Wineries lift filled ceramic jars by hand from conveyor to pallet. The work injures backs and breaks jars. They need a heavy-duty, multi-finger electric gripper for a six-axis palletising robot that takes two round jars at once.

Each jar must be able to be set down on its own. The jars must not knock together on the way. A stop command or a power cut must never release one. The arm offers electricity but no compressed air.

| Need | Target or limit |
|---|---|
| Payload | 120 kg, two jars |
| Jar where held | 250 to 345 mm across; 30 kg at 250 mm, 60 kg at 345 mm |
| Jar above that height | rises 350 mm; at most 200 mm across from 250 mm up |
| Conveyor's jar pitch | 366 mm between centres |
| Opening round each jar | at least 460 mm |
| Arm's acceleration | 5 m/s², any direction |
| Fully open to gripped | at most 1.5 s |
| Plan size, fully open | at most 550 x 1,000 mm |
| Wrist face to lowest point | at most 1,000 mm in any position |
| Own mass | at most 80 kg |
| Robot wrist | ISO 9409-1, 125 mm bolt circle, eleven M10, one 10 mm dowel, 80 mm pilot, 160 mm outside |
| Supply | 48 V DC, 2,400 W |
| Commands | digital I/O, Modbus RTU, Modbus TCP |
| Surroundings | dry hall, 0 to 40 °C |
| Volume | 60 a year |
| Cost to build | at most 12,000 euros |

## Design

**Where the fingers can stand**

A 60 kg jar weighs 589 N. With the arm pulling up at 5 m/s² it asks for 60 x 14.8 = 889 N. I assume a friction of 0.5 between rubber and dry glaze, so the pads round one large jar must press with 1,780 N in all. A bulging belly will help, but I don't count on it.

Each jar must come free alone, so each needs its own drive. A drive for every finger would share the force better, but six motors, brakes and amplifiers don't suit the cost limit. I take one drive for each jar, and build one module twice, the second turned by 180 degrees. The module axes stand 366 mm apart, like the jars.

Two fingers would let a jar swing about the line through their pads. Three at 120 degrees, with links as long as these, measure 590 mm across when open, and 550 is allowed; turned by 90 degrees, one of them would strike the other jar. Four on the diagonals collide: an open knuckle stands 309 mm from its module's axis, which is 219 mm towards the other module, and the middle is only 183 mm away. So I fit three of the four diagonals. Open, the gripper measures 499 x 865 mm.

The price is an uneven grip. Two fingers oppose each other and the third mainly steadies the jar against their vee-shaped pads. I therefore size every finger for half the whole force, not a third.

A straight slide for each finger would carry 1,200 N about 0.5 m below its carriage, or 600 N m. I prefer a four-bar linkage, whose pins sit in plain bushes. The upper link is 195 mm long and the lower one 157 mm. They are deliberately not parallel: the finger leans in by 5 degrees when open and 16 when closed, so the pads tuck under a belly. A true parallelogram would keep them upright. The pads go from a 505 mm circle to one of 146 mm.

The fingers are 7075, 18 mm thick. In the narrow shank, 138 mm above the contact, 1,200 N gives 166 N m on a section 25.5 mm deep: 85 MPa, where 7075-T6 yields at about 500 and endures about 160 in fatigue.

**Pressing hard, then holding without power**

In each module a central screw raises a crosshead, the spider. Three couplers pull three 55 mm cranks, which turn the upper links. On the 345 mm jar a pad moves 4.1 mm for each millimetre of the spider, so 1,780 N at the pads needs 7,300 N at the spider.

A ball screw would need less torque, but it runs back and leaves the jar to the brake alone. A greased Tr20 x 4 screw has a lead angle of 4 degrees against a friction angle of about 7, and locks itself. It costs efficiency: 35%, or 30% with belt and guides. A 5:1 toothed belt then gives 2,376 N at the spider for each newton metre of the motor. The large jar needs 3.1 N m. The motor is rated at 2.4 and peaks at 6.7; I limit it to 4.2 for the moment of gripping, the force for which I size screw, linkage and fingers. That gives 9,900 N at the spider and 2,400 N at the pads, and pulls the belt with 264 N. Afterwards the screw and a 4 N m spring-applied brake hold, and the motor rests.

If two fingers take everything, each coupler pulls 4,950 N and each link root sees 4,950 x 0.055 = 272 N m. A key would crush the aluminium fork, so crank and fork share a splined steel shaft. The unpaired finger also pulls 68 mm off the screw's axis. Two hardened 16 mm rods in 70 mm bronze bushes take that moment and keep the spider from turning.

At 3,000 rpm the spider moves 40 mm/s. From fully open to a 250 mm jar is 42 mm, so 1.05 s.

**Between the jars**

Two 345 mm jars leave a gap of 21 mm. From about 64 mm above the pads upwards a 15 mm plate hangs in it, at least 3 mm clear of each jar that is no wider there than where it is held. A fixed plate would crack a jar that stands too close, so this one slides on two rods and yields 80 mm upwards. Its two springs push with about 23 N at first and 150 N at the end. Polyurethane rings catch it when it falls back.

**Frame, processes and wiring**

The load passes from the modules into an aluminium deck, up six posts to the top plate, and into the flange. The flange goes on the wrist first; the gripper is then hung on it by twelve M8 screws in notches, whose heads pass just outside the 160 mm wrist.

At 60 a year I avoid dies. Deck, top plate and module plates are 6061 cut by laser and finished on the mill. Covers are 1.5 mm sheet. Links and fingers, 360 of each, are milled from 7075. The pivot housing is the exception: milled from solid, each would start as 24 kg of billet, most of it chips. I sand cast it in A356 with 12 mm walls, an 18 mm floor and 1 degree of draft. The rubber pads, 720 a year, justify a simple two-plate mould.

Frameless motors, brakes, encoders, screws, bearings and servo drives are bought. The drives are screwed to the deck, which cools them. No cable runs along a finger: every one lies on the fixed frame, the long ones in printed combs behind the side covers. The sockets stand on their own angle plate, so the cover comes off without them. A stop cuts the drives' torque on two channels and lets the brakes close.

**Putting it together**

Each module is built complete, with its belt on, then raised through the deck's window and screwed from above. The divider, electrics, top plate, flange and covers follow; the flange comes off again to go on the wrist. For service, the bridge lifts off with the motor, brake and encoder once the top plate and large pulley are off.

**Check against the brief**

- Payload and acceleration: 2,400 N x 0.5 = 1,200 N against 889 N on the large jar, a margin of 1.35. A friction grip should have 2, or a jar may fall: missed. A margin of 2 takes 2 x 1,780 x 4.1 / 2,376 = 6.1 of the motor's 6.7 N m, to be tested because the screw's friction is assumed, and pulls the belt with 385 N. A 15 mm belt may take only 270, so this one is 25 mm wide, for 270 x 25 / 15 = 450 N. The pivots' friction isn't in these sums and must be worked out: if it takes a tenth, the doubled grip needs 6.8 N m, and so a stronger motor. Before the limit of 4.2 N m can rise, screw, linkage, fingers and jar must be checked for the doubled force. On the 250 mm jar about 910 N against 444 N. Sideways, a large jar pushes with 300 N, and towards the diagonal without a finger only the vees and friction hold it. That and the assumed friction are to be tested.
- Jar diameters and opening: met between a jar's own pads, 146 to 505 mm. One fingertip of the other module passes about 30 mm from a large jar, where 460 mm asks for 57: missed on that side. The next jar stands closer still, at 21 mm, so I ask the buyer whether 30 mm will do; the room is to be tested.
- Jar's height: met. The pivot block is 470 mm above the pads, and the divider's carrier leaves a 280 mm passage.
- Pitch: met, 366 mm. Separate release: met, two drives.
- Jars kept apart: met at rest, by 21 mm or more, if no belly is wider than 345 mm; the brief doesn't say, so I ask the buyer. The plate ends above the pads, so jars that swing could still meet below it; to be tested.
- Closing time: 1.05 s at full speed, which leaves 0.45 s for ramps and a slow touch on the jar; to be tested.
- Plan size: met, 499 x 865 mm. Height: met, 896 mm with the fingers fully closed.
- Mass: about 78 kg by my estimate, without the force washers and their deeper pivot blocks; to be weighed with them.
- Wrist: met, with eleven holes for M10 and one for the 10 mm dowel on 125 mm, and an 80 mm pilot. The M8 heads begin 81.5 mm from the axis, where the wrist ends at 80.
- Supply: two motors at 754 W and a 96 W converter make 1.6 kW before motor losses, for which 0.8 of the 2.4 kW is left; met at rated torque. Both motors at 4.2 N m and full speed would take 2.7 kW, at 6.1 N m 3.9 kW, so the drives slow to a quarter of that speed before they grip: 0.8 or 1.1 kW before motor losses.
- Commands, and holding after a stop or power cut: provided for; to be tested, with the grip measured over a long cut, since the rubber pads creep while the screw stands still.
- Surroundings: to be tested at 40 °C. The pivots run dry without boots and the covers don't keep out water, so this gripper can't be hosed down.
- Volume: met by processes without dies. Cost: not costed, so the 12,000 euros aren't shown and the parts must be priced before release; one module built twice, two drives instead of six, a casting and flat plates serve it.

Some weak spots remain. The pads sink about 100 mm as they close on a large jar, and hold a 250 mm jar over 20 mm lower than a 345 mm one, so the robot must correct its height. If two jars stand too close and their shoulders lie more than 145 mm above the pads, the divider reaches its stop. A jar may then crack, so the control board halts the arm, through a digital output, once the distance sensor above the carrier sees it 40 mm up. Over jars the arm comes down at no more than 0.25 m/s: a delay of 0.1 s, assumed and to be tested, takes 25 mm, braking at 5 m/s² takes 6, and 9 of the 80 are left. The price is a needless halt when such jars have shoulders between 104 and 145 mm up. The grip force is inferred from motor current, through a screw whose friction varies. Too weak a grip drops a jar, so a force washer under each screw's thrust bearings, in a deeper pivot block, must confirm it before the arm lifts. That is missed so far: the washer has to clear the 25 mm locknut or sit below it, and its seat, its amplifier and its cable's way up past the cranks are to be worked out. Releasing a jar without power takes a hex key, about 25 N m and a support under the jar.

Open points, not yet in the model that follows:

- Holding up release: the doubled grip, the force washers and the pricing.
- For the buyer, also before release: the fingertip's 30 mm and the jars' widest belly.

design.py (build123d, millimetres) builds the pieces and their assembly, and ends with product, the parts list, where each made piece names the folder of its shop programs. Its other words: bodies: what moves as one, the first standing still; joins: how the copies of a body hold; joints: a tree, each at 0 in the pose drawn; stops: copies that meet at the end of a range; loops: pins that close a linkage; couples: gears, screws, belts and cables; springs: their two ends; cables: drawn only; order: each copy with the way it comes from, and how far; show: about six seconds of the product at work; stands: false if it is held, hung or bolted down; mounted: what a wall, door or bench holds; part_of: the larger machine; carries: the load of its use; yearly: how many are made in a year; spec: the ratings, loads, sizes and flows of such a product; drives: what moves each axis; tools: tool points with their payload. Part 1 of 3:

FILE: design.py
"""Six-finger heavy-duty servo gripper for two jars: two three-finger modules and a sprung divider under one cover."""
import math

from build123d import *


# ---------------------------------------------------------------- fasteners and fits
PITCH = {3: 0.5, 4: 0.7, 5: 0.8, 6: 1, 8: 1.25}
CORE = {3: 2.5, 4: 3.3, 5: 4.2, 6: 5, 8: 6.8}  # tap drills
CLEAR = {3: 3.4, 4: 4.5, 5: 5.5, 6: 6.6, 8: 9}
CAP_HEAD = {3: 5.5, 4: 7, 5: 8.5, 6: 10, 8: 13}  # ISO 4762; the head is as high as the thread is thick
CAP_KEY = {3: 2.5, 4: 3, 5: 4, 6: 5, 8: 6}
CAP_SINK, SINK_DEPTH = {6: 11, 8: 15}, {6: 6.5, 8: 8.5}
BUTTON = {3: (5.7, 1.65, 2), 4: (7.6, 2.2, 2.5), 5: (9.5, 2.75, 3)}  # ISO 7380: head, its height, key
LEAD_IN = 0.5
DOWEL, DOWEL_TIGHT, DOWEL_FREE, DOWEL_SLIDE = 6, 5.98, 6.02, 1
RUN_FIT, PRESS_FIT = 0.03, 0.02  # taken off a shaft that turns in a bush, or added to a bush that is pressed in
SIDE_PLAY = 0.2

# ---------------------------------------------------------------- housing
TOP = 805.5  # the top plate's upper face; other heights hang from it
LENGTH, WIDTH, HEIGHT, CORNER = 680, 310, 200, 66
MODULE_Y = 183  # each module's axis from the middle
COVER_T, COVER_BEND, COVER_SEAM, SEAM_GAP = 1.5, 1.5, 204, 0.4
PLATE_T, PLATE_CORNER = 12, 3  # top plate, deck, bridge and carrier
DECK_Z = TOP - 184
DECK_TOP, ROOF_Z, SKIRT_Z = DECK_Z + PLATE_T, TOP - PLATE_T, TOP - HEIGHT
IN_X, IN_Y = WIDTH / 2 - COVER_T, LENGTH / 2 - COVER_T  # inside the covers
IN_CORNER = CORNER - COVER_T * (2 - math.sqrt(2))
END_SCREWS, SIDE_SCREWS = (-71, 0, 71), (-195, -98, 0, 98, 195)
ROW_TOP, ROW_DECK, ROW_BASE = TOP - 5, DECK_Z + 6, DECK_Z - 4  # rows of cover screws
WING_STEP, SIDE_STEP = 260, 92  # the skirt is cut back between these, where a module has no fourth finger
DECK_WINDOW = [(24, -126), (82, -48), (87, 74), (87, 97), (58, 126)]  # from a module's axis; its drive goes up through it with the belt on
DECK_SCREWS = [(136, -40), (136, 40), (45, -140), (-45, -140), (-100, -10), (-96, 60), (72, 152), (-74, 150)]
POST_R, POST_W, POST_T, POST_WINDOW = 147, 64, 15, (36, 100)
POST_H, POST_SCREW = ROOF_Z - DECK_TOP, 24
BELT_RELIEFS, BELT_RELIEF_DEEP = (176, 50), 3  # in the top plate, so that a belt can be passed over its pulleys
DRESS_HOLES, DRESS_Z = (35, 65), TOP - PLATE_T / 2  # M6 for the clamp of the robot's dress pack, between the wrist and the sockets

# The flange is bolted to a 160 mm wrist first; the gripper is then hung on it by the screws in its notches, beside the wrist.
# robot face: ISO 9409-1-125-11-M10
FLANGE_D, FLANGE_H, FLANGE_PCD, FLANGE_HOLE, FLANGE_SINK, FLANGE_DOWEL = 200, 32, 125, 11, (18, 11), 10
PILOT_D, PILOT_H, RECESS_D, RECESS_Z, PASSAGE_D = 80, 5, 64, 20, 24
NOTCHES, NOTCH_R, NOTCH_W, NOTCH_Z = 12, 88, 21, 18
SPIGOT_D, SPIGOT_H, FLANGE_PIN = 60, 4, (42, 0)  # in the top plate

# ---------------------------------------------------------------- module: r is measured from its axis, w across a finger
# Two opposed fingers clamp a jar; the third centres it against the vees of their pads. The divider is no jaw: it parts the jars, and stands clear of held ones.
FINGERS = (-135, -45, 45)  # directions of the fingers; one on the fourth diagonal would strike the other module's
BACK = 135
BASE_T = 15
BASE_Z = DECK_Z - BASE_T
BASE_BACK = [(62, MODULE_Y - 0.25), (-58, MODULE_Y - 0.25), (-88, 152), (-88, 82), (-110, 60), (-110, -33)]
BASE_HOLE_D, BASE_SLOT, BASE_ROD_SLOT = 66, (98, 42), 34  # ways for nut, couplers and guide bushes
TUB_Z, TUB_FLAT, TUB_BACK, LOBE_R, LOBE_W = TOP - 295, 96, 91, 171, 46  # sizes at the rim; lobes are given by half their width
TUB_H, TUB_WALL, TUB_FLOOR, TUB_DRAFT, TUB_ROUND, TUB_COVE = BASE_Z - TUB_Z, 12, 18, 1, 5, 8
TUB_SCREW_R, TUB_BACK_SCREW, TUB_DOWEL_R = 150, 24, 124

# four-bar linkage of a finger, as (r, z)
ROOT, STRUT_ROOT = (115, TOP - 234), (69, TOP - 313)
LINK_L, STRUT_L, LINK_DROP = 195, 157, 30
HEEL = (-77, -86)  # the lower knuckle, from the upper one, in the finger's own frame
LINK_T, FORK_IN, FORK_OUT, NECK = 28, 53, 70, 30  # upper link; widths from its middle
FORK_X, SHOULDER_X, NOTCH_X, WINDOW_X, SLOT_X = 102, 120, 116, (137, 158), LINK_L - 17
FORK_ROUND, SHOULDER_ROUND, NECK_ROUND, NOTCH_ROUND = 14, 18, 10.5, 3.5
FLUTE_X, FLUTE_H, FLUTE_DEEP = (18, 94), 20, 5  # pockets in the fork's flanks
RELIEF_Z = 6  # the web behind the knuckle is cut away below this, for the finger
STRUT_W, STRUT_H, STRUT_EYE, RUNG_X, RUNG_T, MILL_ROUND = 23, 22, 15, 44, 8, 5.5  # lower link
FINGER_T, BOSS_W, BOSS_R = 18, 30, 14
SHANK = (-10, BOSS_R)
FINGER_L = 405
FINGER_BELLY = [(-68, -168, 60), (SHANK[0], -255, 300)]
FINGER_WINDOWS = ([(-3, -5, 9), (-60, -68, 8), (-53, -86, 12), (-3, -112, 8)], [(-3, -133, 6), (-68, -104, 10), (-50, -166, 50), (-3, -222, 10)])
FINGER_HOLE = (-3, -244, 7)
SHOE, SHOE_H = 2, 55  # the shank's lower end stands out on both flanks
TIP_X = sum(SHANK) / 2
TIP_H, TIP_BACK, TIP_END, TIP_EDGE, TIP_VEE, TIP_COVE = 60, (14, 11), (1, 56), (-17, 52), -8, 20
LEDGE_W, LEDGE_H = 2, 4  # at the block's lower edge: the pads stand on it, and pass it the jar's weight
# A pad's flat lies under a jar's belly; its crown meets an upright wall, while the finger leans in by 10 to 16 degrees
PAD_T, PAD_START, PAD_L, CROWN_R, CROWN_H = 8, 4, 48, 60, 22
STUB_D, STUB_H, STUB_X, STUB_EDGE = 22, 12, 3, 2  # the stub stands behind the tip's axis, clear of the jar
EAR_T, EAR_BEND, EAR_ANGLE, EAR_FLAT, EAR_L = 2, 2, 26, FINGER_T / 2 + SHOE, 30  # tip holder; EAR_FLAT is half its flat middle
EAR_TOP, EAR_BAR, EAR_FOOT, EAR_LEG, EAR_SCREW = 45, 25, -5, (15, 23), (4.5, 36)  # heights over the tip block
EAR_SLOT = (3.5, 14, 6)  # in the tip block: width, length, depth
# Two ISO 8734 dowels, one on each side of its screw, keep a tip block from turning when a jar bears on one pad
TIP_DOWEL, TIP_DOWEL_L, TIP_DOWEL_TIGHT, TIP_DOWEL_FREE, TIP_DOWEL_DEEP, TIP_DOWEL_AT = 4, 20, 3.98, 4.02, 12, (5, -7)

# pivots
PIN_D, PIN_HEAD, PIN_END, PIN_SINK, PIN_SINK_D = 12, (16, 3), 3, 3.5, 20
CLIP_T, CLIP_GROOVE, CLIP_SLOT = 1, 11.5, 1.1  # DIN 471, 12 mm
BUSH_OD, BUSH_L, BUSH_WALL, BUSH_FLANGE = 14, 12, 1, 20  # wrapped bushes come a press fit over their size
JAW = BOSS_W / 2 + BUSH_WALL + SIDE_PLAY  # half the gap of a knuckle's fork
KNUCKLE_GRIP = 2 * (NECK - PIN_SINK)
SPLINE_MODULE, SPLINE_TEETH, SPLINE_ANGLE, SPLINE_PILOT, SPLINE_CLEAR, SPLINE_LEAD_IN = 1, 18, 20, 17, 0.2, 1.5  # involute; hubs are broached from the pilot hole
SHAFT_D, SHAFT_END = SPLINE_MODULE * (SPLINE_TEETH + 2), FORK_OUT - 0.5  # the shaft ends short of the caps, so that they clamp fork, spacers and crank
ROOT_BUSH_D, ROOT_BUSH_OD, ROOT_BUSH_FLANGE, ROOT_BUSH_L, SHAFT_FACE, SHAFT_SPOT = 25, 28, 35, 11.5, 43.5, 37
CAP_D, CAP_H, ROOT_THREAD = 30, 13, (6, 14)
CRANK_L, CRANK_W, CRANK_HUB, EYE_R, CRANK_SLOT, CRANK_PILOT = 55, 32, 16, 12, 26, (25.1, 3)
SPACER_COLLAR = FORK_IN - SHAFT_FACE - (ROOT_BUSH_OD - ROOT_BUSH_D) / 2 - SIDE_PLAY / 2
SPACER_L = FORK_IN - CRANK_W / 2 + CRANK_PILOT[1]
COUPLER_L, COUPLER_W, COUPLER_T = 108, 18, 12

# drive
SPIDER_R, SPIDER_T, SPIDER_SLOT, SPIDER_EAR, SPIDER_WEB, SPIDER_BACK = 68, 30, 19, 20, 50, 34
SPIDER_LUG, SPIDER_LUG_W = 62, 14  # two lugs meet the buffers; half their span and half their width
ROD_D, ROD_FIT, ROD_X, ROD_SEAT, BAR_THREAD = 16, 16.02, 50, 5, (8, 21)
GUIDE_BUSH_D, GUIDE_BUSH_GRIP, GUIDE_BUSH_BORE, GUIDE_BUSH_L, GUIDE_BUSH_COLLAR = 24, 0.07, 16.1, 70, (28, 31)  # pressing closes the bore by about 0.04
SCREW_D, SCREW_LEAD, JOURNAL_D, HUB_BORE = 20, 4, 15, 14  # Tr20 x 4
SCREW_COLLAR, SCREW_RELIEF = (21, 8), (15.4, 6)  # the plain collar that bears on the thrust bearing, and the groove in which the thread ends
RELEASE_KEY, RELEASE_DEEP, RELEASE_HOLE = 8, 8, 10  # without power, a hex key from below turns the screw against the slipping brake, with 25 N m
NUT_D, NUT_L, NUT_FLANGE, NUT_PCD = 32, 44, (56, 12), 44
THRUST_D, THRUST_W, THRUST_PILOT, THRUST_CLEAR = 35, 11, 3, 29  # 7202
SHIM_BORE, SHIM_T = 25, 0.5  # DIN 988; its thickness is picked so that the pivot block clamps both outer rings
LOCKNUT_D, LOCKNUT_H = 25, 5  # KM 2
BEARING_D, BEARING_W, BEARING_CLEAR = 32, 9, 26  # 6002
BEARING_SEAT, JOURNAL_SEAT = BEARING_D + 0.02, JOURNAL_D + 0.005  # H7 and k5: only the inner rings are tight
BLOCK_H, BLOCK_HUB, BLOCK_LUG, BLOCK_EAR, BLOCK_SCREW_R, BLOCK_PIN, BLOCK_SUMP = 34, 32, 83, 54, 42, (0, -25), 30
BRIDGE_Z = TOP - 68
BRIDGE_TOP = BRIDGE_Z + PLATE_T
NECK_Z = BRIDGE_Z + (PLATE_T - BEARING_W) / 2  # the screw's upper bearing floats in the middle of a through bore
BRIDGE_EDGE = [(21, -108), (67, -10), (76, 80), (76, 101), (44, 134), (44, 160)]
PILLAR_AT, PILLAR_D, PILLAR_H = (64, 92), 20, BRIDGE_Z - DECK_Z
SENSOR_POST_Y, SENSOR_POST, SENSOR_POST_SCREW = -100, (36, 15), 12
SENSOR_D, SENSOR_L, SENSOR_GAP, OVERRUN = 8, 60, 1, 1.5  # a switch trips so far before the spider meets its buffer
BUFFER_Y, BUFFER_D, BUFFER_H, BUFFER_STUD, BUFFER_SINK = 48, 25, 20, (6, 10), (30, 4)  # a pair gives 4 mm at the drive's limit; spider, cranks and links have 7 to spare
BELT_PITCH, BELT_TEETH, BELT_W, BELT_BACK, BELT_LAND, SMALL_TEETH, LARGE_TEETH = 5, 115, 25, 1.17, 0.57, 20, 100  # HTD 5M
BELT_TOOTH = [(0.58, 1.9), (1.05, 1.55), (1.3, 0.95), (1.55, 0)]
PULLEY_Z, PULLEY_L, PULLEY_HUB, PULLEY_RIM, PULLEY_GROOVE = BRIDGE_TOP + 2, 38, (28, 8), 1.5, (3.3, 2.2)
HUB_KEY, HUB_KEY_L, SCREW_KEY_L, HUB_KEY_DEEP, HUB_KEY_HUB = 5, 16, 25, 3, 2.3  # DIN 6885
KEY_TURN = 20  # the shafts stand so that a key reaches the set screws

# motor: heights from its top face
MOTOR_D, MOTOR_L, MOTOR_LID, MOTOR_PCD, MOTOR_SLIDE, MOTOR_NOTCH = 104, 51, 11, 76, 4, (14, 9)
STATOR_D, STATOR_FIT, STATOR_BORE, STATOR_L, STATOR_Z, WINDING_H, WINDING_RIM, WINDING_ROOM = 85, 85.05, 63, 23, -42, 5.5, 2.2, 82
ROTOR_BORE, ROTOR_L, AIR_GAP, ROTOR_COLLAR, ROTOR_NECK, STATOR_SLOTS, ROTOR_POLES = 51, 27, 0.6, (54, 2), 20, 18, 20
SHIELD_T, SHIELD_SPIGOT, SHIELD_PCD = 9, 2, 95
WAVE_BORE, WAVE_D, WAVE_T, WAVE_ROOM, WAVE_PRESS, WAVES = 26.5, 31.4, 0.35, 1, 0.2, 3  # a wave washer takes up the rotor's end play
TAIL_BEARING_Z = SHIELD_SPIGOT + WAVE_ROOM - MOTOR_L - BEARING_W
BRAKE_D, BRAKE_L, BRAKE_PCD, BRAKE_DISC, BRAKE_PLATE, BRAKE_HUB = 87, 36.3, 72, 6, 5, (24, 18)
BRAKE_Z = -MOTOR_L - SHIELD_T
BRAKE_CLIP, BRAKE_CLIP_Z, BRAKE_CLIP_EDGE = 13.4, BRAKE_Z - BRAKE_HUB[1], 2  # DIN 471, 14 mm: it holds the brake's hub up against the shaft's shoulder
ENCODER_PLATE_T, ENCODER_D, ENCODER_H, ENCODER_BORE, ENCODER_HUB, ENCODER_PCD = 4, 36, 11, 8, 16, 46
ENCODER_Z = BRAKE_Z - BRAKE_L - ENCODER_PLATE_T

# ---------------------------------------------------------------- divider
DIVIDER_T, DIVIDER_Z, DIVIDER_EDGE = 15, TOP - 736, [(69, 0), (78, 205), (108, 235)]
DIVIDER_SCREWS, DIVIDER_SCREW_Z = [25 * k - 62.5 for k in range(6)], TOP - 518
BAR_Z = DIVIDER_Z + DIVIDER_EDGE[-1][1]
BAR_L, BAR_W, BAR_H, TONGUE_L, TONGUE_H = 208, 40, 22, 150, 28
CARRIER_Z, CARRIER_EAR, CARRIER_ARM = BAR_Z + BAR_H, 27, 36
CARRIER_SCREWS = [(s * x, s * y) for s in (1, -1) for x, y in ((32, -10), (70, -10), (94, -10), (84, 10))]
GUIDE_AT, DIVIDER_LIFT = (116, 60), 80
SLIDE_BUSH_D, SLIDE_BUSH_L, SLIDE_FLANGE, SLIDE_PCD = 28, 70, (48, 6), 38
HOLDER_D, HOLDER_L, HOLDER_FLANGE, HOLDER_PCD = 26, 34, (46, 8), 36
STOP_D, STOP_T, SLEEVE_D, SLEEVE_BORE = 26, 4, 20, 17
DAMPER_BORE, DAMPER_H, DAMPER_SINK = 16.5, 10, (30, 7)  # a polyurethane ring on each stop washer catches the falling divider, inside the carrier
STOP_Z = CARRIER_Z + DAMPER_SINK[1] - DAMPER_H
SPRING_D, SPRING_WIRE, SPRING_COILS, SPRING_PRELOAD = 26, 2.2, 22, 15
SPRING_Z = CARRIER_Z + PLATE_T + SLIDE_BUSH_L
SPRING_L = DECK_Z - HOLDER_L - SPRING_Z
SLEEVE_L = SPRING_L - DIVIDER_LIFT

# ---------------------------------------------------------------- electrics
DRIVE_AT, DRIVE_SIZE, CONVERTER_AT, CONVERTER_SIZE = (-122, -30), (34, 110, 72), (-120, 183), (44, 74, 26)
FUSES_AT, FUSES_SIZE, RESISTOR_AT, RESISTOR_SIZE = (128, 214), (44, 52, 36), (-120, -183), (30, 90, 16)
FOOT_T, FOOT_L = 3, 10  # the lug at each end of a bought unit
BOARD_AT, BOARD_SIZE, BOARD_T, BOARD_INSET, BOARD_PROP_Y, BOARD_HOLE_D = (119, -183), (62, 124), 1.6, 4, -8, 3.2
STANDOFF_H, STANDOFF_FLATS, STANDOFF_THREAD = 10, 5.5, 6
BOARD_HOLES = [(s * (BOARD_SIZE[0] / 2 - BOARD_INSET), y) for s in (-1, 1) for y in (BOARD_INSET - BOARD_SIZE[1] / 2, BOARD_PROP_Y, BOARD_SIZE[1] / 2 - BOARD_INSET)]
PANEL_Y, PANEL_W, PANEL_T, PANEL_FOOT, PANEL_SCREW, PANEL_INSET = 150, 54, 4, 34, (24, 16), 4
PANEL_BEND, PANEL_PLAY = 1.5 * PANEL_T, 0.3
PANEL_GROOVE = (PANEL_W + 8, PANEL_T + PANEL_PLAY, 6)  # in the top plate, for the socket plate's upper edge: length, width, depth
PANEL_H = POST_H + PANEL_GROOVE[2] - 1
POWER_SOCKET, DATA_SOCKET = (32, 40, 36), (16, 20, 19)  # thread, flange, nut across flats
SOCKETS = [(TOP - 55, POWER_SOCKET), (TOP - 95, DATA_SOCKET), (TOP - 122, DATA_SOCKET)]
SOCKET_WINDOW = (46, TOP - 136, TOP - 32)  # in the cover: width, from, to
EYE_AT, EYE_D, EYE_L, EARTH_AT = (-88, -19), 12, 50, (100, 140)
POWER_PLUG, SIGNAL_PLUG, BOARD_PLUG_H = (14, 16, 14), (10, 12, 10), 10
BOARD_PLUG_X, BOARD_PLUGS = 16, {"ethernet": 47, "signal": 28, "far drive": 6, "sensor": -10, "near drive": -26, "supply": -42}  # along the board's outer edge
LANE_X, LANE_Z, LANE_STEP, CABLE_BEND = 143, DECK_TOP + 90, 9, 3.6  # cables lie one over another behind the side covers; bend radius in diameters
COMBS, COMB_X, COMB_SCREWS = [(1, -114), (1, 114), (-1, 114)], (102, 122, 132, 151), (106, 115)  # side and y of each; where foot, spine and teeth begin, and where they end
COMB_T, COMB_FOOT, COMB_SLOT, COMB_LIP = 10, 8, 6.6, (3, 18)


# ---------------------------------------------------------------- worked out from the sizes
def polar(r, angle, w=0):
    """The point r out along a direction and w to its left."""
    c, s = math.cos(math.radians(angle)), math.sin(math.radians(angle))
    return r * c - w * s, r * s + w * c


def heading(p, q):
    return math.degrees(math.atan2(q[1] - p[1], q[0] - p[0]))


def shifted(p, q):
    return p[0] + q[0], p[1] + q[1]


def meeting(p, a, q, b):
    """Where a link of length a from p meets one of length b from q, to the right of the line from p to q."""
    d = math.dist(p, q)
    return shifted(p, polar(a, heading(p, q) - math.degrees(math.acos((a * a + d * d - b * b) / (2 * a * d)))))


def belt_centres():
    small, large = (n * BELT_PITCH / (2 * math.pi) for n in (SMALL_TEETH, LARGE_TEETH))
    centres = BELT_PITCH * BELT_TEETH / 4
    for _ in range(20):
        lean = math.asin((large - small) / centres)
        centres = (BELT_PITCH * BELT_TEETH - large * (math.pi + 2 * lean) - small * (math.pi - 2 * lean)) / (2 * math.cos(lean))
    return small, large, centres, lean


KNUCKLE = shifted(ROOT, polar(LINK_L, -LINK_DROP))
LOW_KNUCKLE = meeting(STRUT_ROOT, STRUT_L, KNUCKLE, math.hypot(*HEEL))
FINGER_LEAN = heading((0, 0), HEEL) - heading(KNUCKLE, LOW_KNUCKLE)
CRANK_PIN = (ROOT[0] - CRANK_L, ROOT[1])
SPIDER_Z = ROOT[1] + math.sqrt(COUPLER_L**2 - (SPIDER_R - CRANK_PIN[0]) ** 2)
BUFFER_FACES = (DECK_Z + BUFFER_H, BRIDGE_Z + BUFFER_SINK[1] - BUFFER_H)
STROKE = (BUFFER_FACES[0] + SPIDER_T / 2 - SPIDER_Z, BUFFER_FACES[1] - SPIDER_T / 2 - SPIDER_Z)  # open, closed
SENSOR_ZS = (BUFFER_FACES[0] + OVERRUN, BUFFER_FACES[1] - OVERRUN)
SMALL_R, LARGE_R, MOTOR_Y, BELT_LEAN = belt_centres()
BELT_RUN = MOTOR_Y * math.cos(BELT_LEAN)
THRUST_Z = TUB_Z + THRUST_PILOT - 2 * THRUST_W
GUIDE_ROD_Z = TUB_Z + TUB_FLOOR - ROD_SEAT
GUIDE_ROD_L = BRIDGE_TOP - GUIDE_ROD_Z
DIVIDER_ROD_L = DECK_Z - STOP_Z
TUB_SCREWS = [polar(TUB_SCREW_R, a, s * (LOBE_W - TUB_WALL / 2)) for a in FINGERS for s in (1, -1)] + [polar(TUB_BACK - TUB_WALL / 2, BACK, s * TUB_BACK_SCREW) for s in (1, -1)]
TUB_DOWELS = [polar(TUB_DOWEL_R, a, TUB_WALL / 2 - LOBE_W) for a in FINGERS[::2]]
TIP_DOWELS = [(STUB_X + s * TIP_DOWEL_AT[0], s * TIP_DOWEL_AT[1]) for s in (1, -1)]
BLOCK_SCREWS = [polar(BLOCK_SCREW_R, a) for a in (*FINGERS, BACK)]
NUT_SCREWS = [polar(NUT_PCD / 2, a) for a in (*FINGERS, BACK)]
BUFFERS = [(0, -BUFFER_Y), (0, BUFFER_Y)]
RODS = [(ROD_X, 0), (-ROD_X, 0)]
PILLARS = [PILLAR_AT, (-PILLAR_AT[0], PILLAR_AT[1])]
SENSOR_POST_SCREWS = [(s * SENSOR_POST_SCREW, SENSOR_POST_Y) for s in (1, -1)]
MOTOR_SCREWS = [polar(MOTOR_PCD / 2, a) for a in (45, 135, 195, 345)]  # a key reaches them beside the belt
SHIELD_SCREWS = [polar(SHIELD_PCD / 2, 45 + 90 * k) for k in range(4)]
BRAKE_SCREWS = [polar(BRAKE_PCD / 2, 120 * k) for k in range(3)]
ENCODER_SCREWS = [(0, s * ENCODER_PCD / 2) for s in (1, -1)]
FLANGE_SCREWS = [polar(NOTCH_R, (k + 0.5) * 360 / NOTCHES) for k in range(NOTCHES)]
GUIDES = [(-GUIDE_AT[0], -GUIDE_AT[1]), GUIDE_AT]
SLIDE_SCREWS = [polar(SLIDE_PCD / 2, 45 + 90 * k) for k in range(4)]
HOLDER_SCREWS = [polar(HOLDER_PCD / 2, 90 + 120 * k) for k in range(3)]
PANEL_X = IN_X - PANEL_INSET  # the socket plate's outer face
PANEL_SCREWS = [(PANEL_X - PANEL_SCREW[0], PANEL_Y + s * PANEL_SCREW[1]) for s in (1, -1)]


def both(points):
    """Points of a module, in the frame, for the near and the far one."""
    return [(s * x, s * (y - MODULE_Y)) for s in (1, -1) for x, y in points]


def post_screws(places):
    return both([polar(POST_R, a, w) for a in FINGERS for w in places])


def feet(at, size):
    """The two screws of a bought unit that stands on the deck."""
    return [(at[0], at[1] + s * (size[1] + FOOT_L) / 2) for s in (1, -1)]


POST_TOPS, POST_FEET = (-POST_SCREW, 0, POST_SCREW), (-POST_SCREW, POST_SCREW)
UNIT_SCREWS = [*feet(DRIVE_AT, DRIVE_SIZE), *feet((-DRIVE_AT[0], -DRIVE_AT[1]), DRIVE_SIZE), *feet(CONVERTER_AT, CONVERTER_SIZE), *feet(FUSES_AT, FUSES_SIZE), *feet(RESISTOR_AT, RESISTOR_SIZE)]
COMB_HOLES = [(side * x, y) for side, y in COMBS for x in COMB_SCREWS]
LANES = {name: LANE_Z + k * LANE_STEP for k, name in enumerate(BOARD_PLUGS)}
HOLDER_HOLES = [(s * (x - GUIDE_AT[0]), s * (y - GUIDE_AT[1])) for s in (1, -1) for x, y in HOLDER_SCREWS]

# ---------------------------------------------------------------- features
UP, DOWN = (0, 0, 1), (0, 0, -1)
STANDING, HANGING = (Align.CENTER, Align.CENTER, Align.MIN), (Align.CENTER, Align.CENTER, Align.MAX)


def facing(way, *points):
    """Places on a face that looks along way."""
    return Locations(*[Plane(origin=p, z_dir=way).location for p in points])


def above(points, z):
    return facing(UP, *[(x, y, z) for x, y in points])


def below(points, z):
    return facing(DOWN, *[(x, y, z) for x, y in points])


def flanks(xs, w, z=0):
    """Places on both flanks of a piece whose pivots lie along y."""
    return Locations(*[Plane(origin=(x, s * w, z), z_dir=(0, s, 0)).location for x in xs for s in (1, -1)])


def hole(d, depth):
    Cylinder(d / 2, depth, align=HANGING, mode=Mode.SUBTRACT)


def lead_in(d):
    Cone(d / 2, d / 2 + LEAD_IN, LEAD_IN, align=HANGING, mode=Mode.SUBTRACT)


def seat(d, depth):
    """A reamed or bored hole with its lead-in."""
    hole(d, depth)
    lead_in(d)


def tapped(m, depth):
    """A blind thread, drilled three pitches deeper."""
    hole(m, depth)
    hole(CORE[m], depth + 3 * PITCH[m])


def sunk(m, depth):
    """Clearance and counterbore for a socket cap screw."""
    hole(CLEAR[m], depth)
    hole(CAP_SINK[m], SINK_DEPTH[m])


def outline(points, plane=Plane.XY, cut=fillet):
    """A polygon; a corner given as (x, y, size) is rounded, or chamfered."""
    flat = [p[:2] for p in points]
    clockwise = sum((b[0] - a[0]) * (b[1] + a[1]) for a, b in zip(flat, flat[1:] + flat[:1])) > 0
    with BuildSketch(plane) as sketch:
        Polygon(*(flat[::-1] if clockwise else flat), align=None)
        for x, y, size in (p for p in points if len(p) > 2):
            cut(sketch.vertices().sort_by_distance((x, y, 0))[0], size)
    return sketch.sketch


def section(*points):
    """Half the section of a turned piece, as (diameter, z) or (diameter, z, chamfer)."""
    return outline([(d / 2, *rest) for d, *rest in points], Plane.XZ, chamfer)


def mirrored(half):
    """An outline that is symmetric about x = 0, from its right half."""
    return [*half, *[(-x, *rest) for x, *rest in half[::-1] if x]]


def folded(half):
    """An outline that is symmetric about y = 0, from its upper half."""
    return [*half, *[(x, -y, *rest) for x, y, *rest in half[::-1] if y]]


def level(z):
    return Plane.XY.offset(z)


def flank(w):
    """The plane of a finger's profile, w to its right; sketches on it extrude further right."""
    return Plane.XZ.offset(w)


def octagon():
    quarter = [(IN_X - IN_CORNER, IN_Y, PLATE_CORNER), (IN_X, IN_Y - IN_CORNER, PLATE_CORNER)]
    return outline(mirrored(folded(quarter)))


def cover_threads(z):
    """Tapped holes for one row of cover screws, round a plate's edge."""
    for s in (1, -1):
        with facing((0, s, 0), *[(x, s * IN_Y, z) for x in END_SCREWS]):
            tapped(3, 8)
        with facing((s, 0, 0), *[(s * IN_X, y, z) for y in SIDE_SCREWS]):
            tapped(3, 8)


def dowel_slots(points):
    """A module's first dowel places it; the second only clocks it, in slots that point at the first."""
    with BuildSketch() as slots:
        with Locations(*[Location(p, heading(*TUB_DOWELS)) for p in points]):
            SlotCenterToCenter(DOWEL_SLIDE, DOWEL_FREE)
    return slots.sketch


def slot_from_below(piece, sketch, depth):
    """A slot with its lead-in, in a plate that lies on z = 0."""
    extrude(sketch, depth, mode=Mode.SUBTRACT)
    chamfer(piece.edges(Select.LAST).group_by(Axis.Z)[0], LEAD_IN)


# ---------------------------------------------------------------- frame and covers
def flange_notches():
    with BuildSketch(level(NOTCH_Z)) as notches:
        with PolarLocations(NOTCH_R + NOTCH_W / 2, NOTCHES, 180 / NOTCHES):
            SlotCenterToCenter(NOTCH_W, NOTCH_W)
    return notches.sketch


def make_robot_flange():
    with BuildPart() as flange:
        revolve(section((PASSAGE_D, -SPIGOT_H, LEAD_IN), (SPIGOT_D - RUN_FIT, -SPIGOT_H, LEAD_IN), (SPIGOT_D - RUN_FIT, 0), (FLANGE_D, 0, LEAD_IN), (FLANGE_D, FLANGE_H, LEAD_IN),
                        (PILOT_D - RUN_FIT, FLANGE_H), (PILOT_D - RUN_FIT, FLANGE_H + PILOT_H, LEAD_IN), (RECESS_D, FLANGE_H + PILOT_H, LEAD_IN), (RECESS_D, RECESS_Z), (PASSAGE_D, RECESS_Z, LEAD_IN)), Axis.Z)
        extrude(flange_notches(), FLANGE_H, mode=Mode.SUBTRACT)
        with above(FLANGE_SCREWS, NOTCH_Z):
            hole(CLEAR[8], NOTCH_Z)
        dowel, *bolts = [polar(FLANGE_PCD / 2, k * 360 / NOTCHES) for k in range(NOTCHES)]
        with below(bolts, 0):
            hole(FLANGE_HOLE, FLANGE_H)
            hole(*FLANGE_SINK)
        with above([dowel], FLANGE_H):
            seat(FLANGE_DOWEL, FLANGE_H)
        with below([FLANGE_PIN], 0):
            seat(DOWEL_FREE, 12)
    return flange.part


def panel_groove():
    with BuildSketch() as groove:
        with Locations((PANEL_X - PANEL_T / 2, PANEL_Y)):
            SlotOverall(*PANEL_GROOVE[:2], 90)
    return groove.sketch


def make_top_plate():
    with BuildPart() as plate:
        extrude(octagon(), PLATE_T)
        with above([(0, 0)], PLATE_T):
            seat(SPIGOT_D, PLATE_T)
        with above([FLANGE_PIN], PLATE_T):
            seat(DOWEL_TIGHT, PLATE_T)
        with above(FLANGE_SCREWS, PLATE_T):
            hole(8, PLATE_T)
        with above(post_screws(POST_TOPS), PLATE_T):
            sunk(6, PLATE_T)
        for d, y in zip(BELT_RELIEFS, (0, MOTOR_Y)):
            with below(both([(0, y)]), 0):
                hole(d, BELT_RELIEF_DEEP)
        slot_from_below(plate, panel_groove(), PANEL_GROOVE[2])
        with facing((1, 0, 0), *[(IN_X, y, DRESS_Z - ROOF_Z) for y in DRESS_HOLES]):
            tapped(6, 12)
        cover_threads(ROW_TOP - ROOF_Z)
    return plate.part


def make_deck():
    """The ring that joins both modules and carries the electrics."""
    with BuildPart() as deck:
        extrude(octagon(), PLATE_T)
        extrude(outline(mirrored(folded([(x, MODULE_Y - y, 8) for x, y in DECK_WINDOW]))), PLATE_T, mode=Mode.SUBTRACT)
        with above(both(DECK_SCREWS), PLATE_T):
            sunk(6, PLATE_T)
        with above(GUIDES, PLATE_T):
            sunk(8, PLATE_T)
        with below(post_screws(POST_FEET), 0):
            sunk(6, PLATE_T)
        with below(both(TUB_DOWELS[:1]), 0):
            seat(DOWEL_FREE, PLATE_T)
        slot_from_below(deck, dowel_slots(both(TUB_DOWELS[1:])), PLATE_T)
        for m, places in ((3, [shifted(BOARD_AT, p) for p in BOARD_HOLES]), (4, UNIT_SCREWS + COMB_HOLES), (5, [*HOLDER_HOLES, *PANEL_SCREWS, EARTH_AT]), (EYE_D, [EYE_AT])):
            with above(places, PLATE_T):
                hole(m, PLATE_T)
        cover_threads(ROW_DECK - DECK_Z)
    return deck.part


def make_frame_post():
    """Stands over each finger, between deck and top plate."""
    with BuildPart() as post:
        with BuildSketch(Plane.YZ):
            with Locations((0, POST_H / 2)):
                Rectangle(POST_W, POST_H)
                RectangleRounded(*POST_WINDOW, 9, mode=Mode.SUBTRACT)
        extrude(amount=POST_T / 2, both=True)
        with above([(0, w) for w in POST_TOPS], POST_H):
            tapped(6, 16)
        with below([(0, w) for w in POST_FEET], 0):
            tapped(6, 16)
    return post.part


def end_cover_line(inset):
    """The near end cover's outer face, or a line so far inside it."""
    x, y, corner = WIDTH / 2 - inset, LENGTH / 2 - inset, CORNER - inset * (2 - math.sqrt(2))
    radius = COVER_BEND + COVER_T - inset
    return mirrored([(x, -COVER_SEAM - SEAM_GAP / 2), (x, corner - y, radius), (x - corner, -y, radius)][::-1])


def make_end_cover():
    with BuildPart() as cover:
        extrude(outline(end_cover_line(0)), HEIGHT)
        extrude(outline(end_cover_line(COVER_T)), HEIGHT, mode=Mode.SUBTRACT)
        with Locations((-WIDTH / 2, -WING_STEP, 0)):
            Box(4 * COVER_T, WING_STEP, DECK_Z - SKIRT_Z, align=(Align.CENTER, Align.MIN, Align.MIN), mode=Mode.SUBTRACT)
        with facing((0, -1, 0), *[(x, -LENGTH / 2, z - SKIRT_Z) for x in END_SCREWS for z in (ROW_TOP, ROW_DECK, ROW_BASE)]):
            hole(CLEAR[3], COVER_T)
    return cover.part


def side_cover_sketch():
    """Seen from outside, with the skirt at its left end."""
    end = COVER_SEAM - SEAM_GAP / 2
    with BuildSketch() as sketch:
        add(outline([(-end, 0), (-SIDE_STEP, 0), (-SIDE_STEP, DECK_Z - SKIRT_Z), (end, DECK_Z - SKIRT_Z), (end, HEIGHT), (-end, HEIGHT)]))
        with Locations(*[(x, z - SKIRT_Z) for x in SIDE_SCREWS for z in (ROW_TOP, ROW_DECK)]):
            Circle(CLEAR[3] / 2, mode=Mode.SUBTRACT)
    return sketch.sketch


def make_side_cover():
    with BuildPart() as cover:
        extrude(side_cover_sketch(), COVER_T)
    return cover.part


def make_socket_cover():
    wide, low, high = SOCKET_WINDOW
    with BuildPart() as cover:
        extrude(side_cover_sketch(), COVER_T)
        with BuildSketch():  # window for the sockets and holes for the dress pack's clamp
            with Locations((PANEL_Y, (low + high) / 2 - SKIRT_Z)):
                RectangleRounded(wide, high - low, 6)
            with Locations(*[(y, DRESS_Z - SKIRT_Z) for y in DRESS_HOLES]):
                Circle(CLEAR[6] / 2)
        extrude(amount=COVER_T, mode=Mode.SUBTRACT)
    return cover.part


def make_socket_plate():
    """An angle that carries the sockets, so that the cover comes off without them; the top plate holds its upper edge."""
    with BuildPart() as plate:
        extrude(outline([(-PANEL_FOOT, 0), (0, 0, PANEL_BEND + PANEL_T), (0, PANEL_H), (-PANEL_T, PANEL_H), (-PANEL_T, PANEL_T, PANEL_BEND), (-PANEL_FOOT, PANEL_T)], Plane.XZ), PANEL_W / 2, both=True)
        with above([(x - PANEL_X, y - PANEL_Y) for x, y in PANEL_SCREWS], PANEL_T):
            hole(CLEAR[5], PANEL_T)
        for z, (thread, _, _) in SOCKETS:
            with facing((1, 0, 0), (0, 0, z - DECK_TOP)):
                hole(thread + PANEL_PLAY, PANEL_T)
    return plate.part


def make_cable_comb():
    """Keeps the cables off belts and spiders; the side cover closes its slots, the top plate its trough."""
    foot, spine, teeth, end = COMB_X
    top, (lip, high) = max(LANES.values()) + LANE_STEP - COMB_SLOT / 2 - DECK_TOP, COMB_LIP
    with BuildPart() as comb:
        with BuildSketch(Plane.XZ):
            add(outline([(foot, 0), (teeth, 0), (teeth, LANE_Z - DECK_TOP - 3 * LANE_STEP, 20), (end, LANE_Z - DECK_TOP - LANE_STEP, 2), (end, top), (spine + lip, top), (spine + lip, top + high), (spine, top + high),
                         (spine, COMB_FOOT, 2), (foot, COMB_FOOT)]))
            with Locations(*[(end, z - DECK_TOP) for z in LANES.values()]):
                RectangleRounded(2 * (end - teeth), COMB_SLOT, 2, mode=Mode.SUBTRACT)
        extrude(amount=COMB_T / 2, both=True)
        with above([(x, 0) for x in COMB_SCREWS], COMB_FOOT):
            hole(CLEAR[4], COMB_FOOT)
    return comb.part


# ---------------------------------------------------------------- module frame
def make_module_plate():
    end, side, corner = MODULE_Y - IN_Y, IN_X, IN_CORNER
    with BuildPart() as plate:
        edge = [(-side, MODULE_Y - WING_STEP), (-side, end + corner), (corner - side, end), (side - corner, end), (side, end + corner), (side, MODULE_Y - SIDE_STEP), *BASE_BACK]
        extrude(outline([(x, y, PLATE_CORNER) for x, y in edge]), BASE_T)
        with BuildSketch() as window:
            Circle(BASE_HOLE_D / 2)
            SlotCenterToCenter(2 * ROD_X, BASE_ROD_SLOT)
            with Locations(*[Rot(0, 0, a) * Pos(BASE_SLOT[0] / 2, 0) for a in FINGERS]):
                RectangleRounded(*BASE_SLOT, 8)
        extrude(amount=BASE_T, mode=Mode.SUBTRACT)
        with above(TUB_SCREWS, BASE_T):
            sunk(6, BASE_T)
        with below(TUB_DOWELS[:1], 0):
            seat(DOWEL_FREE, BASE_T)
        slot_from_below(plate, dowel_slots(TUB_DOWELS[1:]), BASE_T)
        with above(DECK_SCREWS, BASE_T):
            hole(6, BASE_T)
        with above(BUFFERS, BASE_T):
            hole(BUFFER_STUD[0], BASE_T)
        with below(PILLARS, 0):
            sunk(8, BASE_T)
        with below(SENSOR_POST_SCREWS, 0):
            sunk(6, BASE_T)
        with facing((0, -1, 0), *[(x, end, ROW_BASE - BASE_Z) for x in END_SCREWS]):
            tapped(3, 8)
    return plate.part


def tub_outline(z, wall=0):
    """The pivot housing's outside at a height over its underside, or its inside."""
    inset = wall + (TUB_H - z) * math.tan(math.radians(TUB_DRAFT))
    r, w, back, waist = LOBE_R - inset, LOBE_W - inset, TUB_BACK - inset, (TUB_FLAT - inset) * math.sqrt(2)
    outer, inner = (TUB_COVE, TUB_COVE + wall) if wall else (TUB_ROUND, TUB_COVE)
    points = [(*polar(x, a, y), radius) for a in FINGERS for x, y, radius in ((waist - w, -w, inner), (r, -w, outer), (r, w, outer), (waist - w, w, inner))]
    return outline(points + [(*polar(back, BACK, s * (waist - back)), outer) for s in (-1, 1)], level(z))


def tub_room(top=TUB_H):
    """The hollow in which cranks, nut and screw work."""
    with BuildPart() as room:
        loft([tub_outline(TUB_FLOOR, TUB_WALL), tub_outline(top, TUB_WALL)], ruled=True)
        fillet(room.edges().group_by(Axis.Z)[0], TUB_ROUND)
    return room.part


def make_pivot_housing():
    with BuildPart() as tub:
        loft([tub_outline(0), tub_outline(TUB_H)], ruled=True)
        add(tub_room(), mode=Mode.SUBTRACT)
        for a in FINGERS:
            for s in (1, -1):
                way = (*polar(0, a, s), 0)
                with facing(way, (*polar(ROOT[0], a, s * LOBE_W), ROOT[1] - TUB_Z)):
                    hole(SHAFT_SPOT, LOBE_W - SHAFT_FACE)
                with facing(way, (*polar(ROOT[0], a, s * SHAFT_FACE), ROOT[1] - TUB_Z)):
                    seat(ROOT_BUSH_OD, SHAFT_FACE / 2)
        with above(TUB_SCREWS, TUB_H):
            tapped(6, 14)
        with above(TUB_DOWELS, TUB_H):
            seat(DOWEL_TIGHT, 12)
        with below(RODS, 0):
            sunk(8, TUB_FLOOR)
        with above(RODS, TUB_FLOOR):
            seat(ROD_FIT, ROD_SEAT)
        with below([(0, 0)], 0):
            hole(THRUST_CLEAR, TUB_FLOOR)
            seat(THRUST_D, THRUST_PILOT + SHIM_T)
        with below(BLOCK_SCREWS, 0):
            hole(8, TUB_FLOOR)
        with below([BLOCK_PIN], 0):
            seat(DOWEL_FREE, TUB_FLOOR)
    return tub.part


def make_pivot_block():
    """Under the housing: it holds the screw's thrust bearings and the roots of the lower links."""
    with BuildPart() as block:
        with BuildSketch() as plan:
            Circle(BLOCK_HUB)
            for a, reach in (*[(a, BLOCK_LUG) for a in FINGERS], (BACK, BLOCK_EAR)):
                with Locations(Rot(0, 0, a) * Pos(reach / 2, 0)):
                    RectangleRounded(reach, BOSS_W, 2)
            fillet([v for v in plan.vertices() if abs(math.hypot(v.X, v.Y) - BLOCK_HUB) < 0.01 and min(abs(v.X), abs(v.Y)) > 1], MILL_ROUND)
        extrude(amount=-BLOCK_H)
        with above([(0, 0)], 0):
            seat(THRUST_D, TUB_Z - THRUST_Z)
            hole(THRUST_CLEAR, BLOCK_SUMP)
            hole(RELEASE_HOLE, BLOCK_H)
        with above([BLOCK_PIN], 0):
            seat(DOWEL_TIGHT, 12)
        with below(BLOCK_SCREWS, -BLOCK_H):
            sunk(8, BLOCK_H)
        for a in FINGERS:
            for s in (1, -1):
                with facing((*polar(0, a, s), 0), (*polar(STRUT_ROOT[0], a, s * BOSS_W / 2), STRUT_ROOT[1] - TUB_Z)):
                    seat(BUSH_OD, BOSS_W / 2)
    return block.part


def make_bridge():
    """Stands on three legs and carries the motor; the screw's upper bearing and the guide rods slide in its bores."""
    with BuildPart() as bridge:
        extrude(outline([(x, y, 5) for x, y in mirrored(BRIDGE_EDGE)]), PLATE_T)
        with BuildSketch():  # the motor slides in these to tighten the belt
            with Locations((0, MOTOR_Y)):
                SlotCenterToCenter(MOTOR_SLIDE, BEARING_CLEAR, 90)
                with Locations(*MOTOR_SCREWS):
                    SlotCenterToCenter(MOTOR_SLIDE, CLEAR[5], 90)
        extrude(amount=PLATE_T, mode=Mode.SUBTRACT)
        with above([(0, 0)], PLATE_T):
            seat(BEARING_SEAT, PLATE_T)
        for d, places in ((CLEAR[8], PILLARS), (CLEAR[6], SENSOR_POST_SCREWS), (BUFFER_STUD[0], BUFFERS)):
            with above(places, PLATE_T):
                hole(d, PLATE_T)
        with below(BUFFERS, 0):
            hole(*BUFFER_SINK)
        with below(RODS, 0):
            seat(ROD_FIT, PLATE_T)
    return bridge.part


def tapped_bar(d, length, ends=2):
    """Tapped at its foot, or at both ends."""
    with BuildPart() as bar:
        revolve(section((0, 0), (d, 0, LEAD_IN), (d, length, LEAD_IN), (0, length)), Axis.Z)
        with Locations(*[Rot(180, 0, 0), Pos(0, 0, length)][:ends]):
            tapped(*BAR_THREAD)
    return bar.part


def make_pillar():
    return tapped_bar(PILLAR_D, PILLAR_H)


def make_guide_rod():
    return tapped_bar(ROD_D, GUIDE_ROD_L, ends=1)


def make_sensor_post():
    """The bridge's third leg, with the two limit switches."""
    with BuildPart() as post:
        Box(*SENSOR_POST, PILLAR_H, align=STANDING)
        with facing((0, 1, 0), *[(0, SENSOR_POST[1] / 2, z - DECK_Z) for z in SENSOR_ZS]):
            hole(SENSOR_D, SENSOR_POST[1])
        with Locations(*[end * Pos(x, 0) for end in (Pos(0, 0, PILLAR_H), Rot(180, 0, 0)) for x, _ in SENSOR_POST_SCREWS]):
            tapped(6, 14)
    return post.part


# ---------------------------------------------------------------- finger
def knuckle_eyes(xs):
    """Reamed through both cheeks, and counterbored for a pin's head and circlip."""
    with flanks(xs, NECK):
        hole(PIN_SINK_D, PIN_SINK)
    with flanks(xs, NECK - PIN_SINK):
        seat(PIN_D, NECK - PIN_SINK)


def spline(root, tip, thinner=0, turn=0):
    """Involute teeth between two diameters; one of them stands turn degrees from x."""
    pitch = SPLINE_MODULE * SPLINE_TEETH
    base = pitch * math.cos(math.radians(SPLINE_ANGLE))
    involute = lambda d: math.tan(math.acos(base / d)) - math.acos(base / d)
    half = lambda d: math.degrees((math.pi * SPLINE_MODULE / 2 - thinner) / pitch + involute(pitch) - involute(max(d, base)))
    start = max(root, base)
    with BuildSketch() as tooth:
        with BuildLine():
            for s in (1, -1):
                Line((0, 0), polar(start / 2, s * half(start)))
                ThreePointArc(*[polar(d / 2, s * half(d)) for d in (start, pitch, tip)])
            ThreePointArc(*[polar(tip / 2, s * half(tip)) for s in (1, 0, -1)])
        make_face()
    with BuildSketch() as teeth:
        Circle(root / 2)
        with PolarLocations(0, SPLINE_TEETH, turn):
            add(tooth.sketch)
    return teeth.sketch


def hub_spline(turn=0):
    """The broached hole of a hub whose pivot lies along y."""
    return Plane.XZ * spline(SPLINE_PILOT, SHAFT_D + SPLINE_CLEAR, turn=turn)


def upper_link_plan():
    r = LINK_T / 2
    with BuildSketch() as plan:
        add(outline(folded([(NOTCH_X, JAW, MILL_ROUND), (FORK_X, JAW, NOTCH_ROUND), (FORK_X, FORK_IN, FORK_ROUND), (-r, FORK_IN), (-r, FORK_OUT), (SHOULDER_X, FORK_OUT, SHOULDER_ROUND),
                            (SHOULDER_X, NECK, NECK_ROUND), (LINK_L + r, NECK), (LINK_L + r, JAW), (SLOT_X, JAW, MILL_ROUND)])))
        with Locations((sum(WINDOW_X) / 2, 0)):
            RectangleRounded(WINDOW_X[1] - WINDOW_X[0], 2 * JAW, MILL_ROUND, mode=Mode.SUBTRACT)
    return plan.sketch


def upper_link_blank():
    with BuildPart() as link:
        extrude(upper_link_plan(), LINK_T / 2, both=True)
        with BuildSketch(Plane.XZ):
            with Locations((LINK_L / 2, 0)):
                SlotCenterToCenter(LINK_L, LINK_T)
        extrude(amount=FORK_OUT, both=True, mode=Mode.INTERSECT)
        with Locations(((sum(WINDOW_X) / 2 + LINK_L) / 2, 0, RELIEF_Z)):
            Box(LINK_L - sum(WINDOW_X) / 2, 2 * JAW, LINK_T, align=HANGING, mode=Mode.SUBTRACT)
        with BuildSketch(flank(FORK_OUT - FLUTE_DEEP), flank(-FORK_OUT)):
            with Locations((sum(FLUTE_X) / 2, 0)):
                RectangleRounded(FLUTE_X[1] - FLUTE_X[0], FLUTE_H, MILL_ROUND)
        extrude(amount=FLUTE_DEEP, mode=Mode.SUBTRACT)
        with flanks([0], FORK_OUT):
            seat(SPLINE_PILOT, FORK_OUT)
        knuckle_eyes([LINK_L])
    return link.part


def make_upper_link():
    with BuildPart() as link:
        add(upper_link_blank())
        extrude(hub_spline(), FORK_OUT, both=True, mode=Mode.SUBTRACT)
    return link.part

def lower_link_openings():
    """Three openings leave two rungs."""
    with BuildSketch() as openings:
        with Locations((0, 0), (STRUT_L, 0)):
            RectangleRounded(2 * RUNG_X - RUNG_T, 2 * JAW, MILL_ROUND)
        with Locations((STRUT_L / 2, 0)):
            RectangleRounded(STRUT_L - 2 * RUNG_X - RUNG_T, 2 * JAW, MILL_ROUND)
    return openings.sketch


def make_lower_link():
    with BuildPart() as link:
        with BuildSketch(Plane.XZ) as side:
            Rectangle(STRUT_L, STRUT_H, align=(Align.MIN, Align.CENTER))
            with Locations((0, 0), (STRUT_L, 0)):
                Circle(STRUT_EYE)
            fillet([v for v in side.vertices() if abs(abs(v.Y) - STRUT_H / 2) < 0.01], NECK_ROUND)
        extrude(amount=STRUT_W, both=True)
        with flanks([0, STRUT_L], STRUT_W):
            Cylinder(BOSS_R, NECK - STRUT_W, align=STANDING)
        extrude(lower_link_openings(), STRUT_EYE, both=True, mode=Mode.SUBTRACT)
        knuckle_eyes([0, STRUT_L])
    return link.part


def finger_profile():
    slope = heading(HEEL, (0, 0))
    belly = heading(HEEL, FINGER_BELLY[0]) - math.degrees(math.asin(BOSS_R / math.dist(HEEL, FINGER_BELLY[0][:2])))
    with BuildSketch(Plane.XZ) as profile:
        add(outline([(BOSS_R, 0), (0, 0), polar(0, slope, BOSS_R), shifted(HEEL, polar(0, slope, BOSS_R)), HEEL, shifted(HEEL, polar(0, belly, -BOSS_R)), *FINGER_BELLY, (SHANK[0], -FINGER_L), (SHANK[1], -FINGER_L)]))
        with Locations((0, 0), HEEL):
            Circle(BOSS_R)
        for window in FINGER_WINDOWS:
            add(outline(window), mode=Mode.SUBTRACT)
        with Locations(FINGER_HOLE[:2]):
            Circle(FINGER_HOLE[2] / 2, mode=Mode.SUBTRACT)
    return profile.sketch


def make_finger():
    with BuildPart() as finger:
        extrude(finger_profile(), FINGER_T / 2, both=True)
        with Locations((TIP_X, 0, -FINGER_L)):
            Box(SHANK[1] - SHANK[0], FINGER_T + 2 * SHOE, SHOE_H, align=STANDING)
        with BuildSketch(Plane.XZ):
            with Locations((0, 0), HEEL):
                Circle(BOSS_R)
        extrude(amount=BOSS_W / 2, both=True)
        for x, z in ((0, 0), HEEL):
            with flanks([x], BOSS_W / 2, z):
                seat(BUSH_OD, BOSS_W / 2)
        with below([(TIP_X + STUB_X, 0)], -FINGER_L):
            tapped(8, 20)
        with below([(TIP_X + x, y) for x, y in TIP_DOWELS], -FINGER_L):
            seat(TIP_DOWEL_FREE, TIP_DOWEL_DEEP)
        with facing((1, 0, 0), *[(SHANK[1], s * EAR_SCREW[0], EAR_SCREW[1] - FINGER_L) for s in (1, -1)]):
            tapped(4, 10)
    return finger.part


EAR_X = SHANK[1] - TIP_X  # the shank's back, from the tip's axis
EAR_START = shifted((EAR_X - EAR_BEND, EAR_FLAT), polar(EAR_BEND, EAR_ANGLE))  # where a wing leaves its bend, on its inner face
EAR_WING = [(0, EAR_BAR), (EAR_LEG[0], EAR_BAR, 6), (EAR_LEG[1], 0), (EAR_LEG[1], EAR_FOOT, 1), (EAR_L, EAR_FOOT, 1), (EAR_L, EAR_TOP, 5), (0, EAR_TOP)]
VEE_ANGLE = heading((TIP_VEE, 0), TIP_EDGE)


def make_tip_block():
    with BuildPart() as block:
        extrude(outline(folded([(*TIP_BACK, 20), (*TIP_END, 2), TIP_EDGE, (TIP_VEE, 0, TIP_COVE)])), -TIP_H)
        apex = (TIP_VEE + LEDGE_W / math.sin(math.radians(VEE_ANGLE)), 0)
        x, y = shifted(apex, polar(TIP_END[1] + PAD_T, VEE_ANGLE))
        extrude(outline(folded([(*apex, TIP_COVE), (x, y), (x - PAD_T, y)])), LEDGE_H - TIP_H, mode=Mode.SUBTRACT)
        with BuildSketch():  # the holder's legs stand in these
            x, y = shifted(EAR_START, polar((EAR_LEG[1] + EAR_L) / 2, 90 + EAR_ANGLE, -EAR_T / 2))
            with Locations(*[Location((x, s * y), s * (90 + EAR_ANGLE)) for s in (1, -1)]):
                SlotOverall(EAR_SLOT[1], EAR_SLOT[0])
        extrude(amount=-EAR_SLOT[2], mode=Mode.SUBTRACT)
        with Locations((STUB_X, 0)):
            hole(CLEAR[8], TIP_H)
        with above(TIP_DOWELS, 0):
            seat(TIP_DOWEL_TIGHT, TIP_DOWEL_DEEP)
    return block.part


def make_tip_pad():
    """It looks along -x, and hangs from z = 0; its back is stepped for the block's ledge."""
    crown_top, crown_foot = (-PAD_T, CROWN_H - TIP_H), (CROWN_R - PAD_T - math.sqrt(CROWN_R**2 - CROWN_H**2), -TIP_H)
    with BuildPart() as pad:
        with BuildSketch(Plane.XZ):
            with BuildLine():
                Polyline(crown_foot, (0, -TIP_H), (0, LEDGE_H - TIP_H), (LEDGE_W, LEDGE_H - TIP_H), (LEDGE_W, 0), (-PAD_T, 0), crown_top)
                TangentArc(crown_top, crown_foot, tangent=(0, -1))
            make_face()
        extrude(amount=PAD_L / 2, both=True)
    return pad.part


def make_tip_holder():
    with BuildPart() as holder:
        with Locations((EAR_X, 0, EAR_BAR)):
            Box(EAR_T, EAR_FLAT, EAR_TOP - EAR_BAR, align=Align.MIN)
        revolve(holder.faces().sort_by(Axis.Y)[-1], Axis((EAR_X - EAR_BEND, EAR_FLAT, 0), UP), EAR_ANGLE)
        extrude(outline(EAR_WING, Plane((*EAR_START, 0), x_dir=(*polar(1, 90 + EAR_ANGLE), 0), z_dir=(*polar(1, EAR_ANGLE), 0))), EAR_T)
        with facing((1, 0, 0), (EAR_X + EAR_T, *EAR_SCREW)):
            hole(CLEAR[4], EAR_T)
        mirror(about=Plane.XZ)
    return holder.part


def sunk_disc(d, height, m, edge=1):
    """A disc on z = 0, counterbored from above for a cap screw."""
    with BuildPart() as disc:
        revolve(section((CLEAR[m], 0), (d, 0, LEAD_IN), (d, height, edge), (CAP_SINK[m], height), (CAP_SINK[m], height - SINK_DEPTH[m]), (CLEAR[m], height - SINK_DEPTH[m])), Axis.Z)
    return disc.part


def make_tip_stub():
    return sunk_disc(STUB_D, STUB_H, 8, STUB_EDGE)


def make_root_cap():
    return sunk_disc(CAP_D, CAP_H, 6)


def ring(bore, d, length, edge=LEAD_IN):
    with BuildPart() as piece:
        revolve(section((bore, 0, edge), (d, 0, edge), (d, length, edge), (bore, length, edge)), Axis.Z)
    return piece.part


def make_root_spacer():
    """Its collar lies against the fork on z = 0. Its sleeve runs in the root bush, and ends in the crank, which it centres."""
    d = ROOT_BUSH_D - RUN_FIT
    with BuildPart() as spacer:
        revolve(section((SHAFT_D, 0, LEAD_IN), (CAP_D, 0, LEAD_IN), (CAP_D, -SPACER_COLLAR, LEAD_IN), (d, -SPACER_COLLAR), (d, -SPACER_L, LEAD_IN), (SHAFT_D, -SPACER_L, LEAD_IN)), Axis.Z)
    return spacer.part


def keyway(d, wide, deep, low, high):
    """The floor of a slot with round ends in a shaft along z, open toward +x."""
    with BuildSketch(Plane.YZ.offset(d / 2 - deep)) as slot:
        with Locations((0, (low + high) / 2)):
            SlotOverall(high - low, wide, 90)
    return slot.sketch


def make_root_shaft():
    """Splined from end to end, it joins the crank inside a lobe to the fork outside it."""
    d = SHAFT_D - RUN_FIT
    with BuildPart() as shaft:
        revolve(section((0, -SHAFT_END), (d, -SHAFT_END, SPLINE_LEAD_IN), (d, SHAFT_END, SPLINE_LEAD_IN), (0, SHAFT_END)), Axis.Z)
        extrude(spline(SHAFT_D - 4.5 * SPLINE_MODULE, SHAFT_D + SPLINE_CLEAR, RUN_FIT), SHAFT_END, both=True, mode=Mode.INTERSECT)
        with Locations(Pos(0, 0, SHAFT_END), Rot(180, 0, 0) * Pos(0, 0, SHAFT_END)):
            tapped(*ROOT_THREAD)
    return shaft.part


def crank_slot():
    with BuildSketch() as slot:
        with Locations((-CRANK_L, 0)):
            RectangleRounded(2 * CRANK_SLOT, COUPLER_T + 2 * SIDE_PLAY, MILL_ROUND)
    return slot.sketch


def crank_blank():
    lean = math.degrees(math.asin((CRANK_HUB - EYE_R) / CRANK_L))
    with BuildPart() as crank:
        with BuildSketch(Plane.XZ):
            Circle(CRANK_HUB)
            with Locations((-CRANK_L, 0)):
                Circle(EYE_R)
            add(outline(folded([polar(0, lean, CRANK_HUB), shifted((-CRANK_L, 0), polar(0, lean, EYE_R))])))
        extrude(amount=CRANK_W / 2, both=True)
        extrude(crank_slot(), CRANK_HUB, both=True, mode=Mode.SUBTRACT)
        for x, d, depth in ((-CRANK_L, PIN_D, CRANK_W / 2), (0, *CRANK_PILOT)):
            with flanks([x], CRANK_W / 2):
                seat(d, depth)
        with flanks([0], CRANK_W / 2 - CRANK_PILOT[1]):
            seat(SPLINE_PILOT, CRANK_W / 2)
    return crank.part


def make_crank():
    """Inside a lobe."""
    with BuildPart() as crank:
        add(crank_blank())
        extrude(hub_spline(-LINK_DROP), CRANK_W / 2, both=True, mode=Mode.SUBTRACT)
    return crank.part
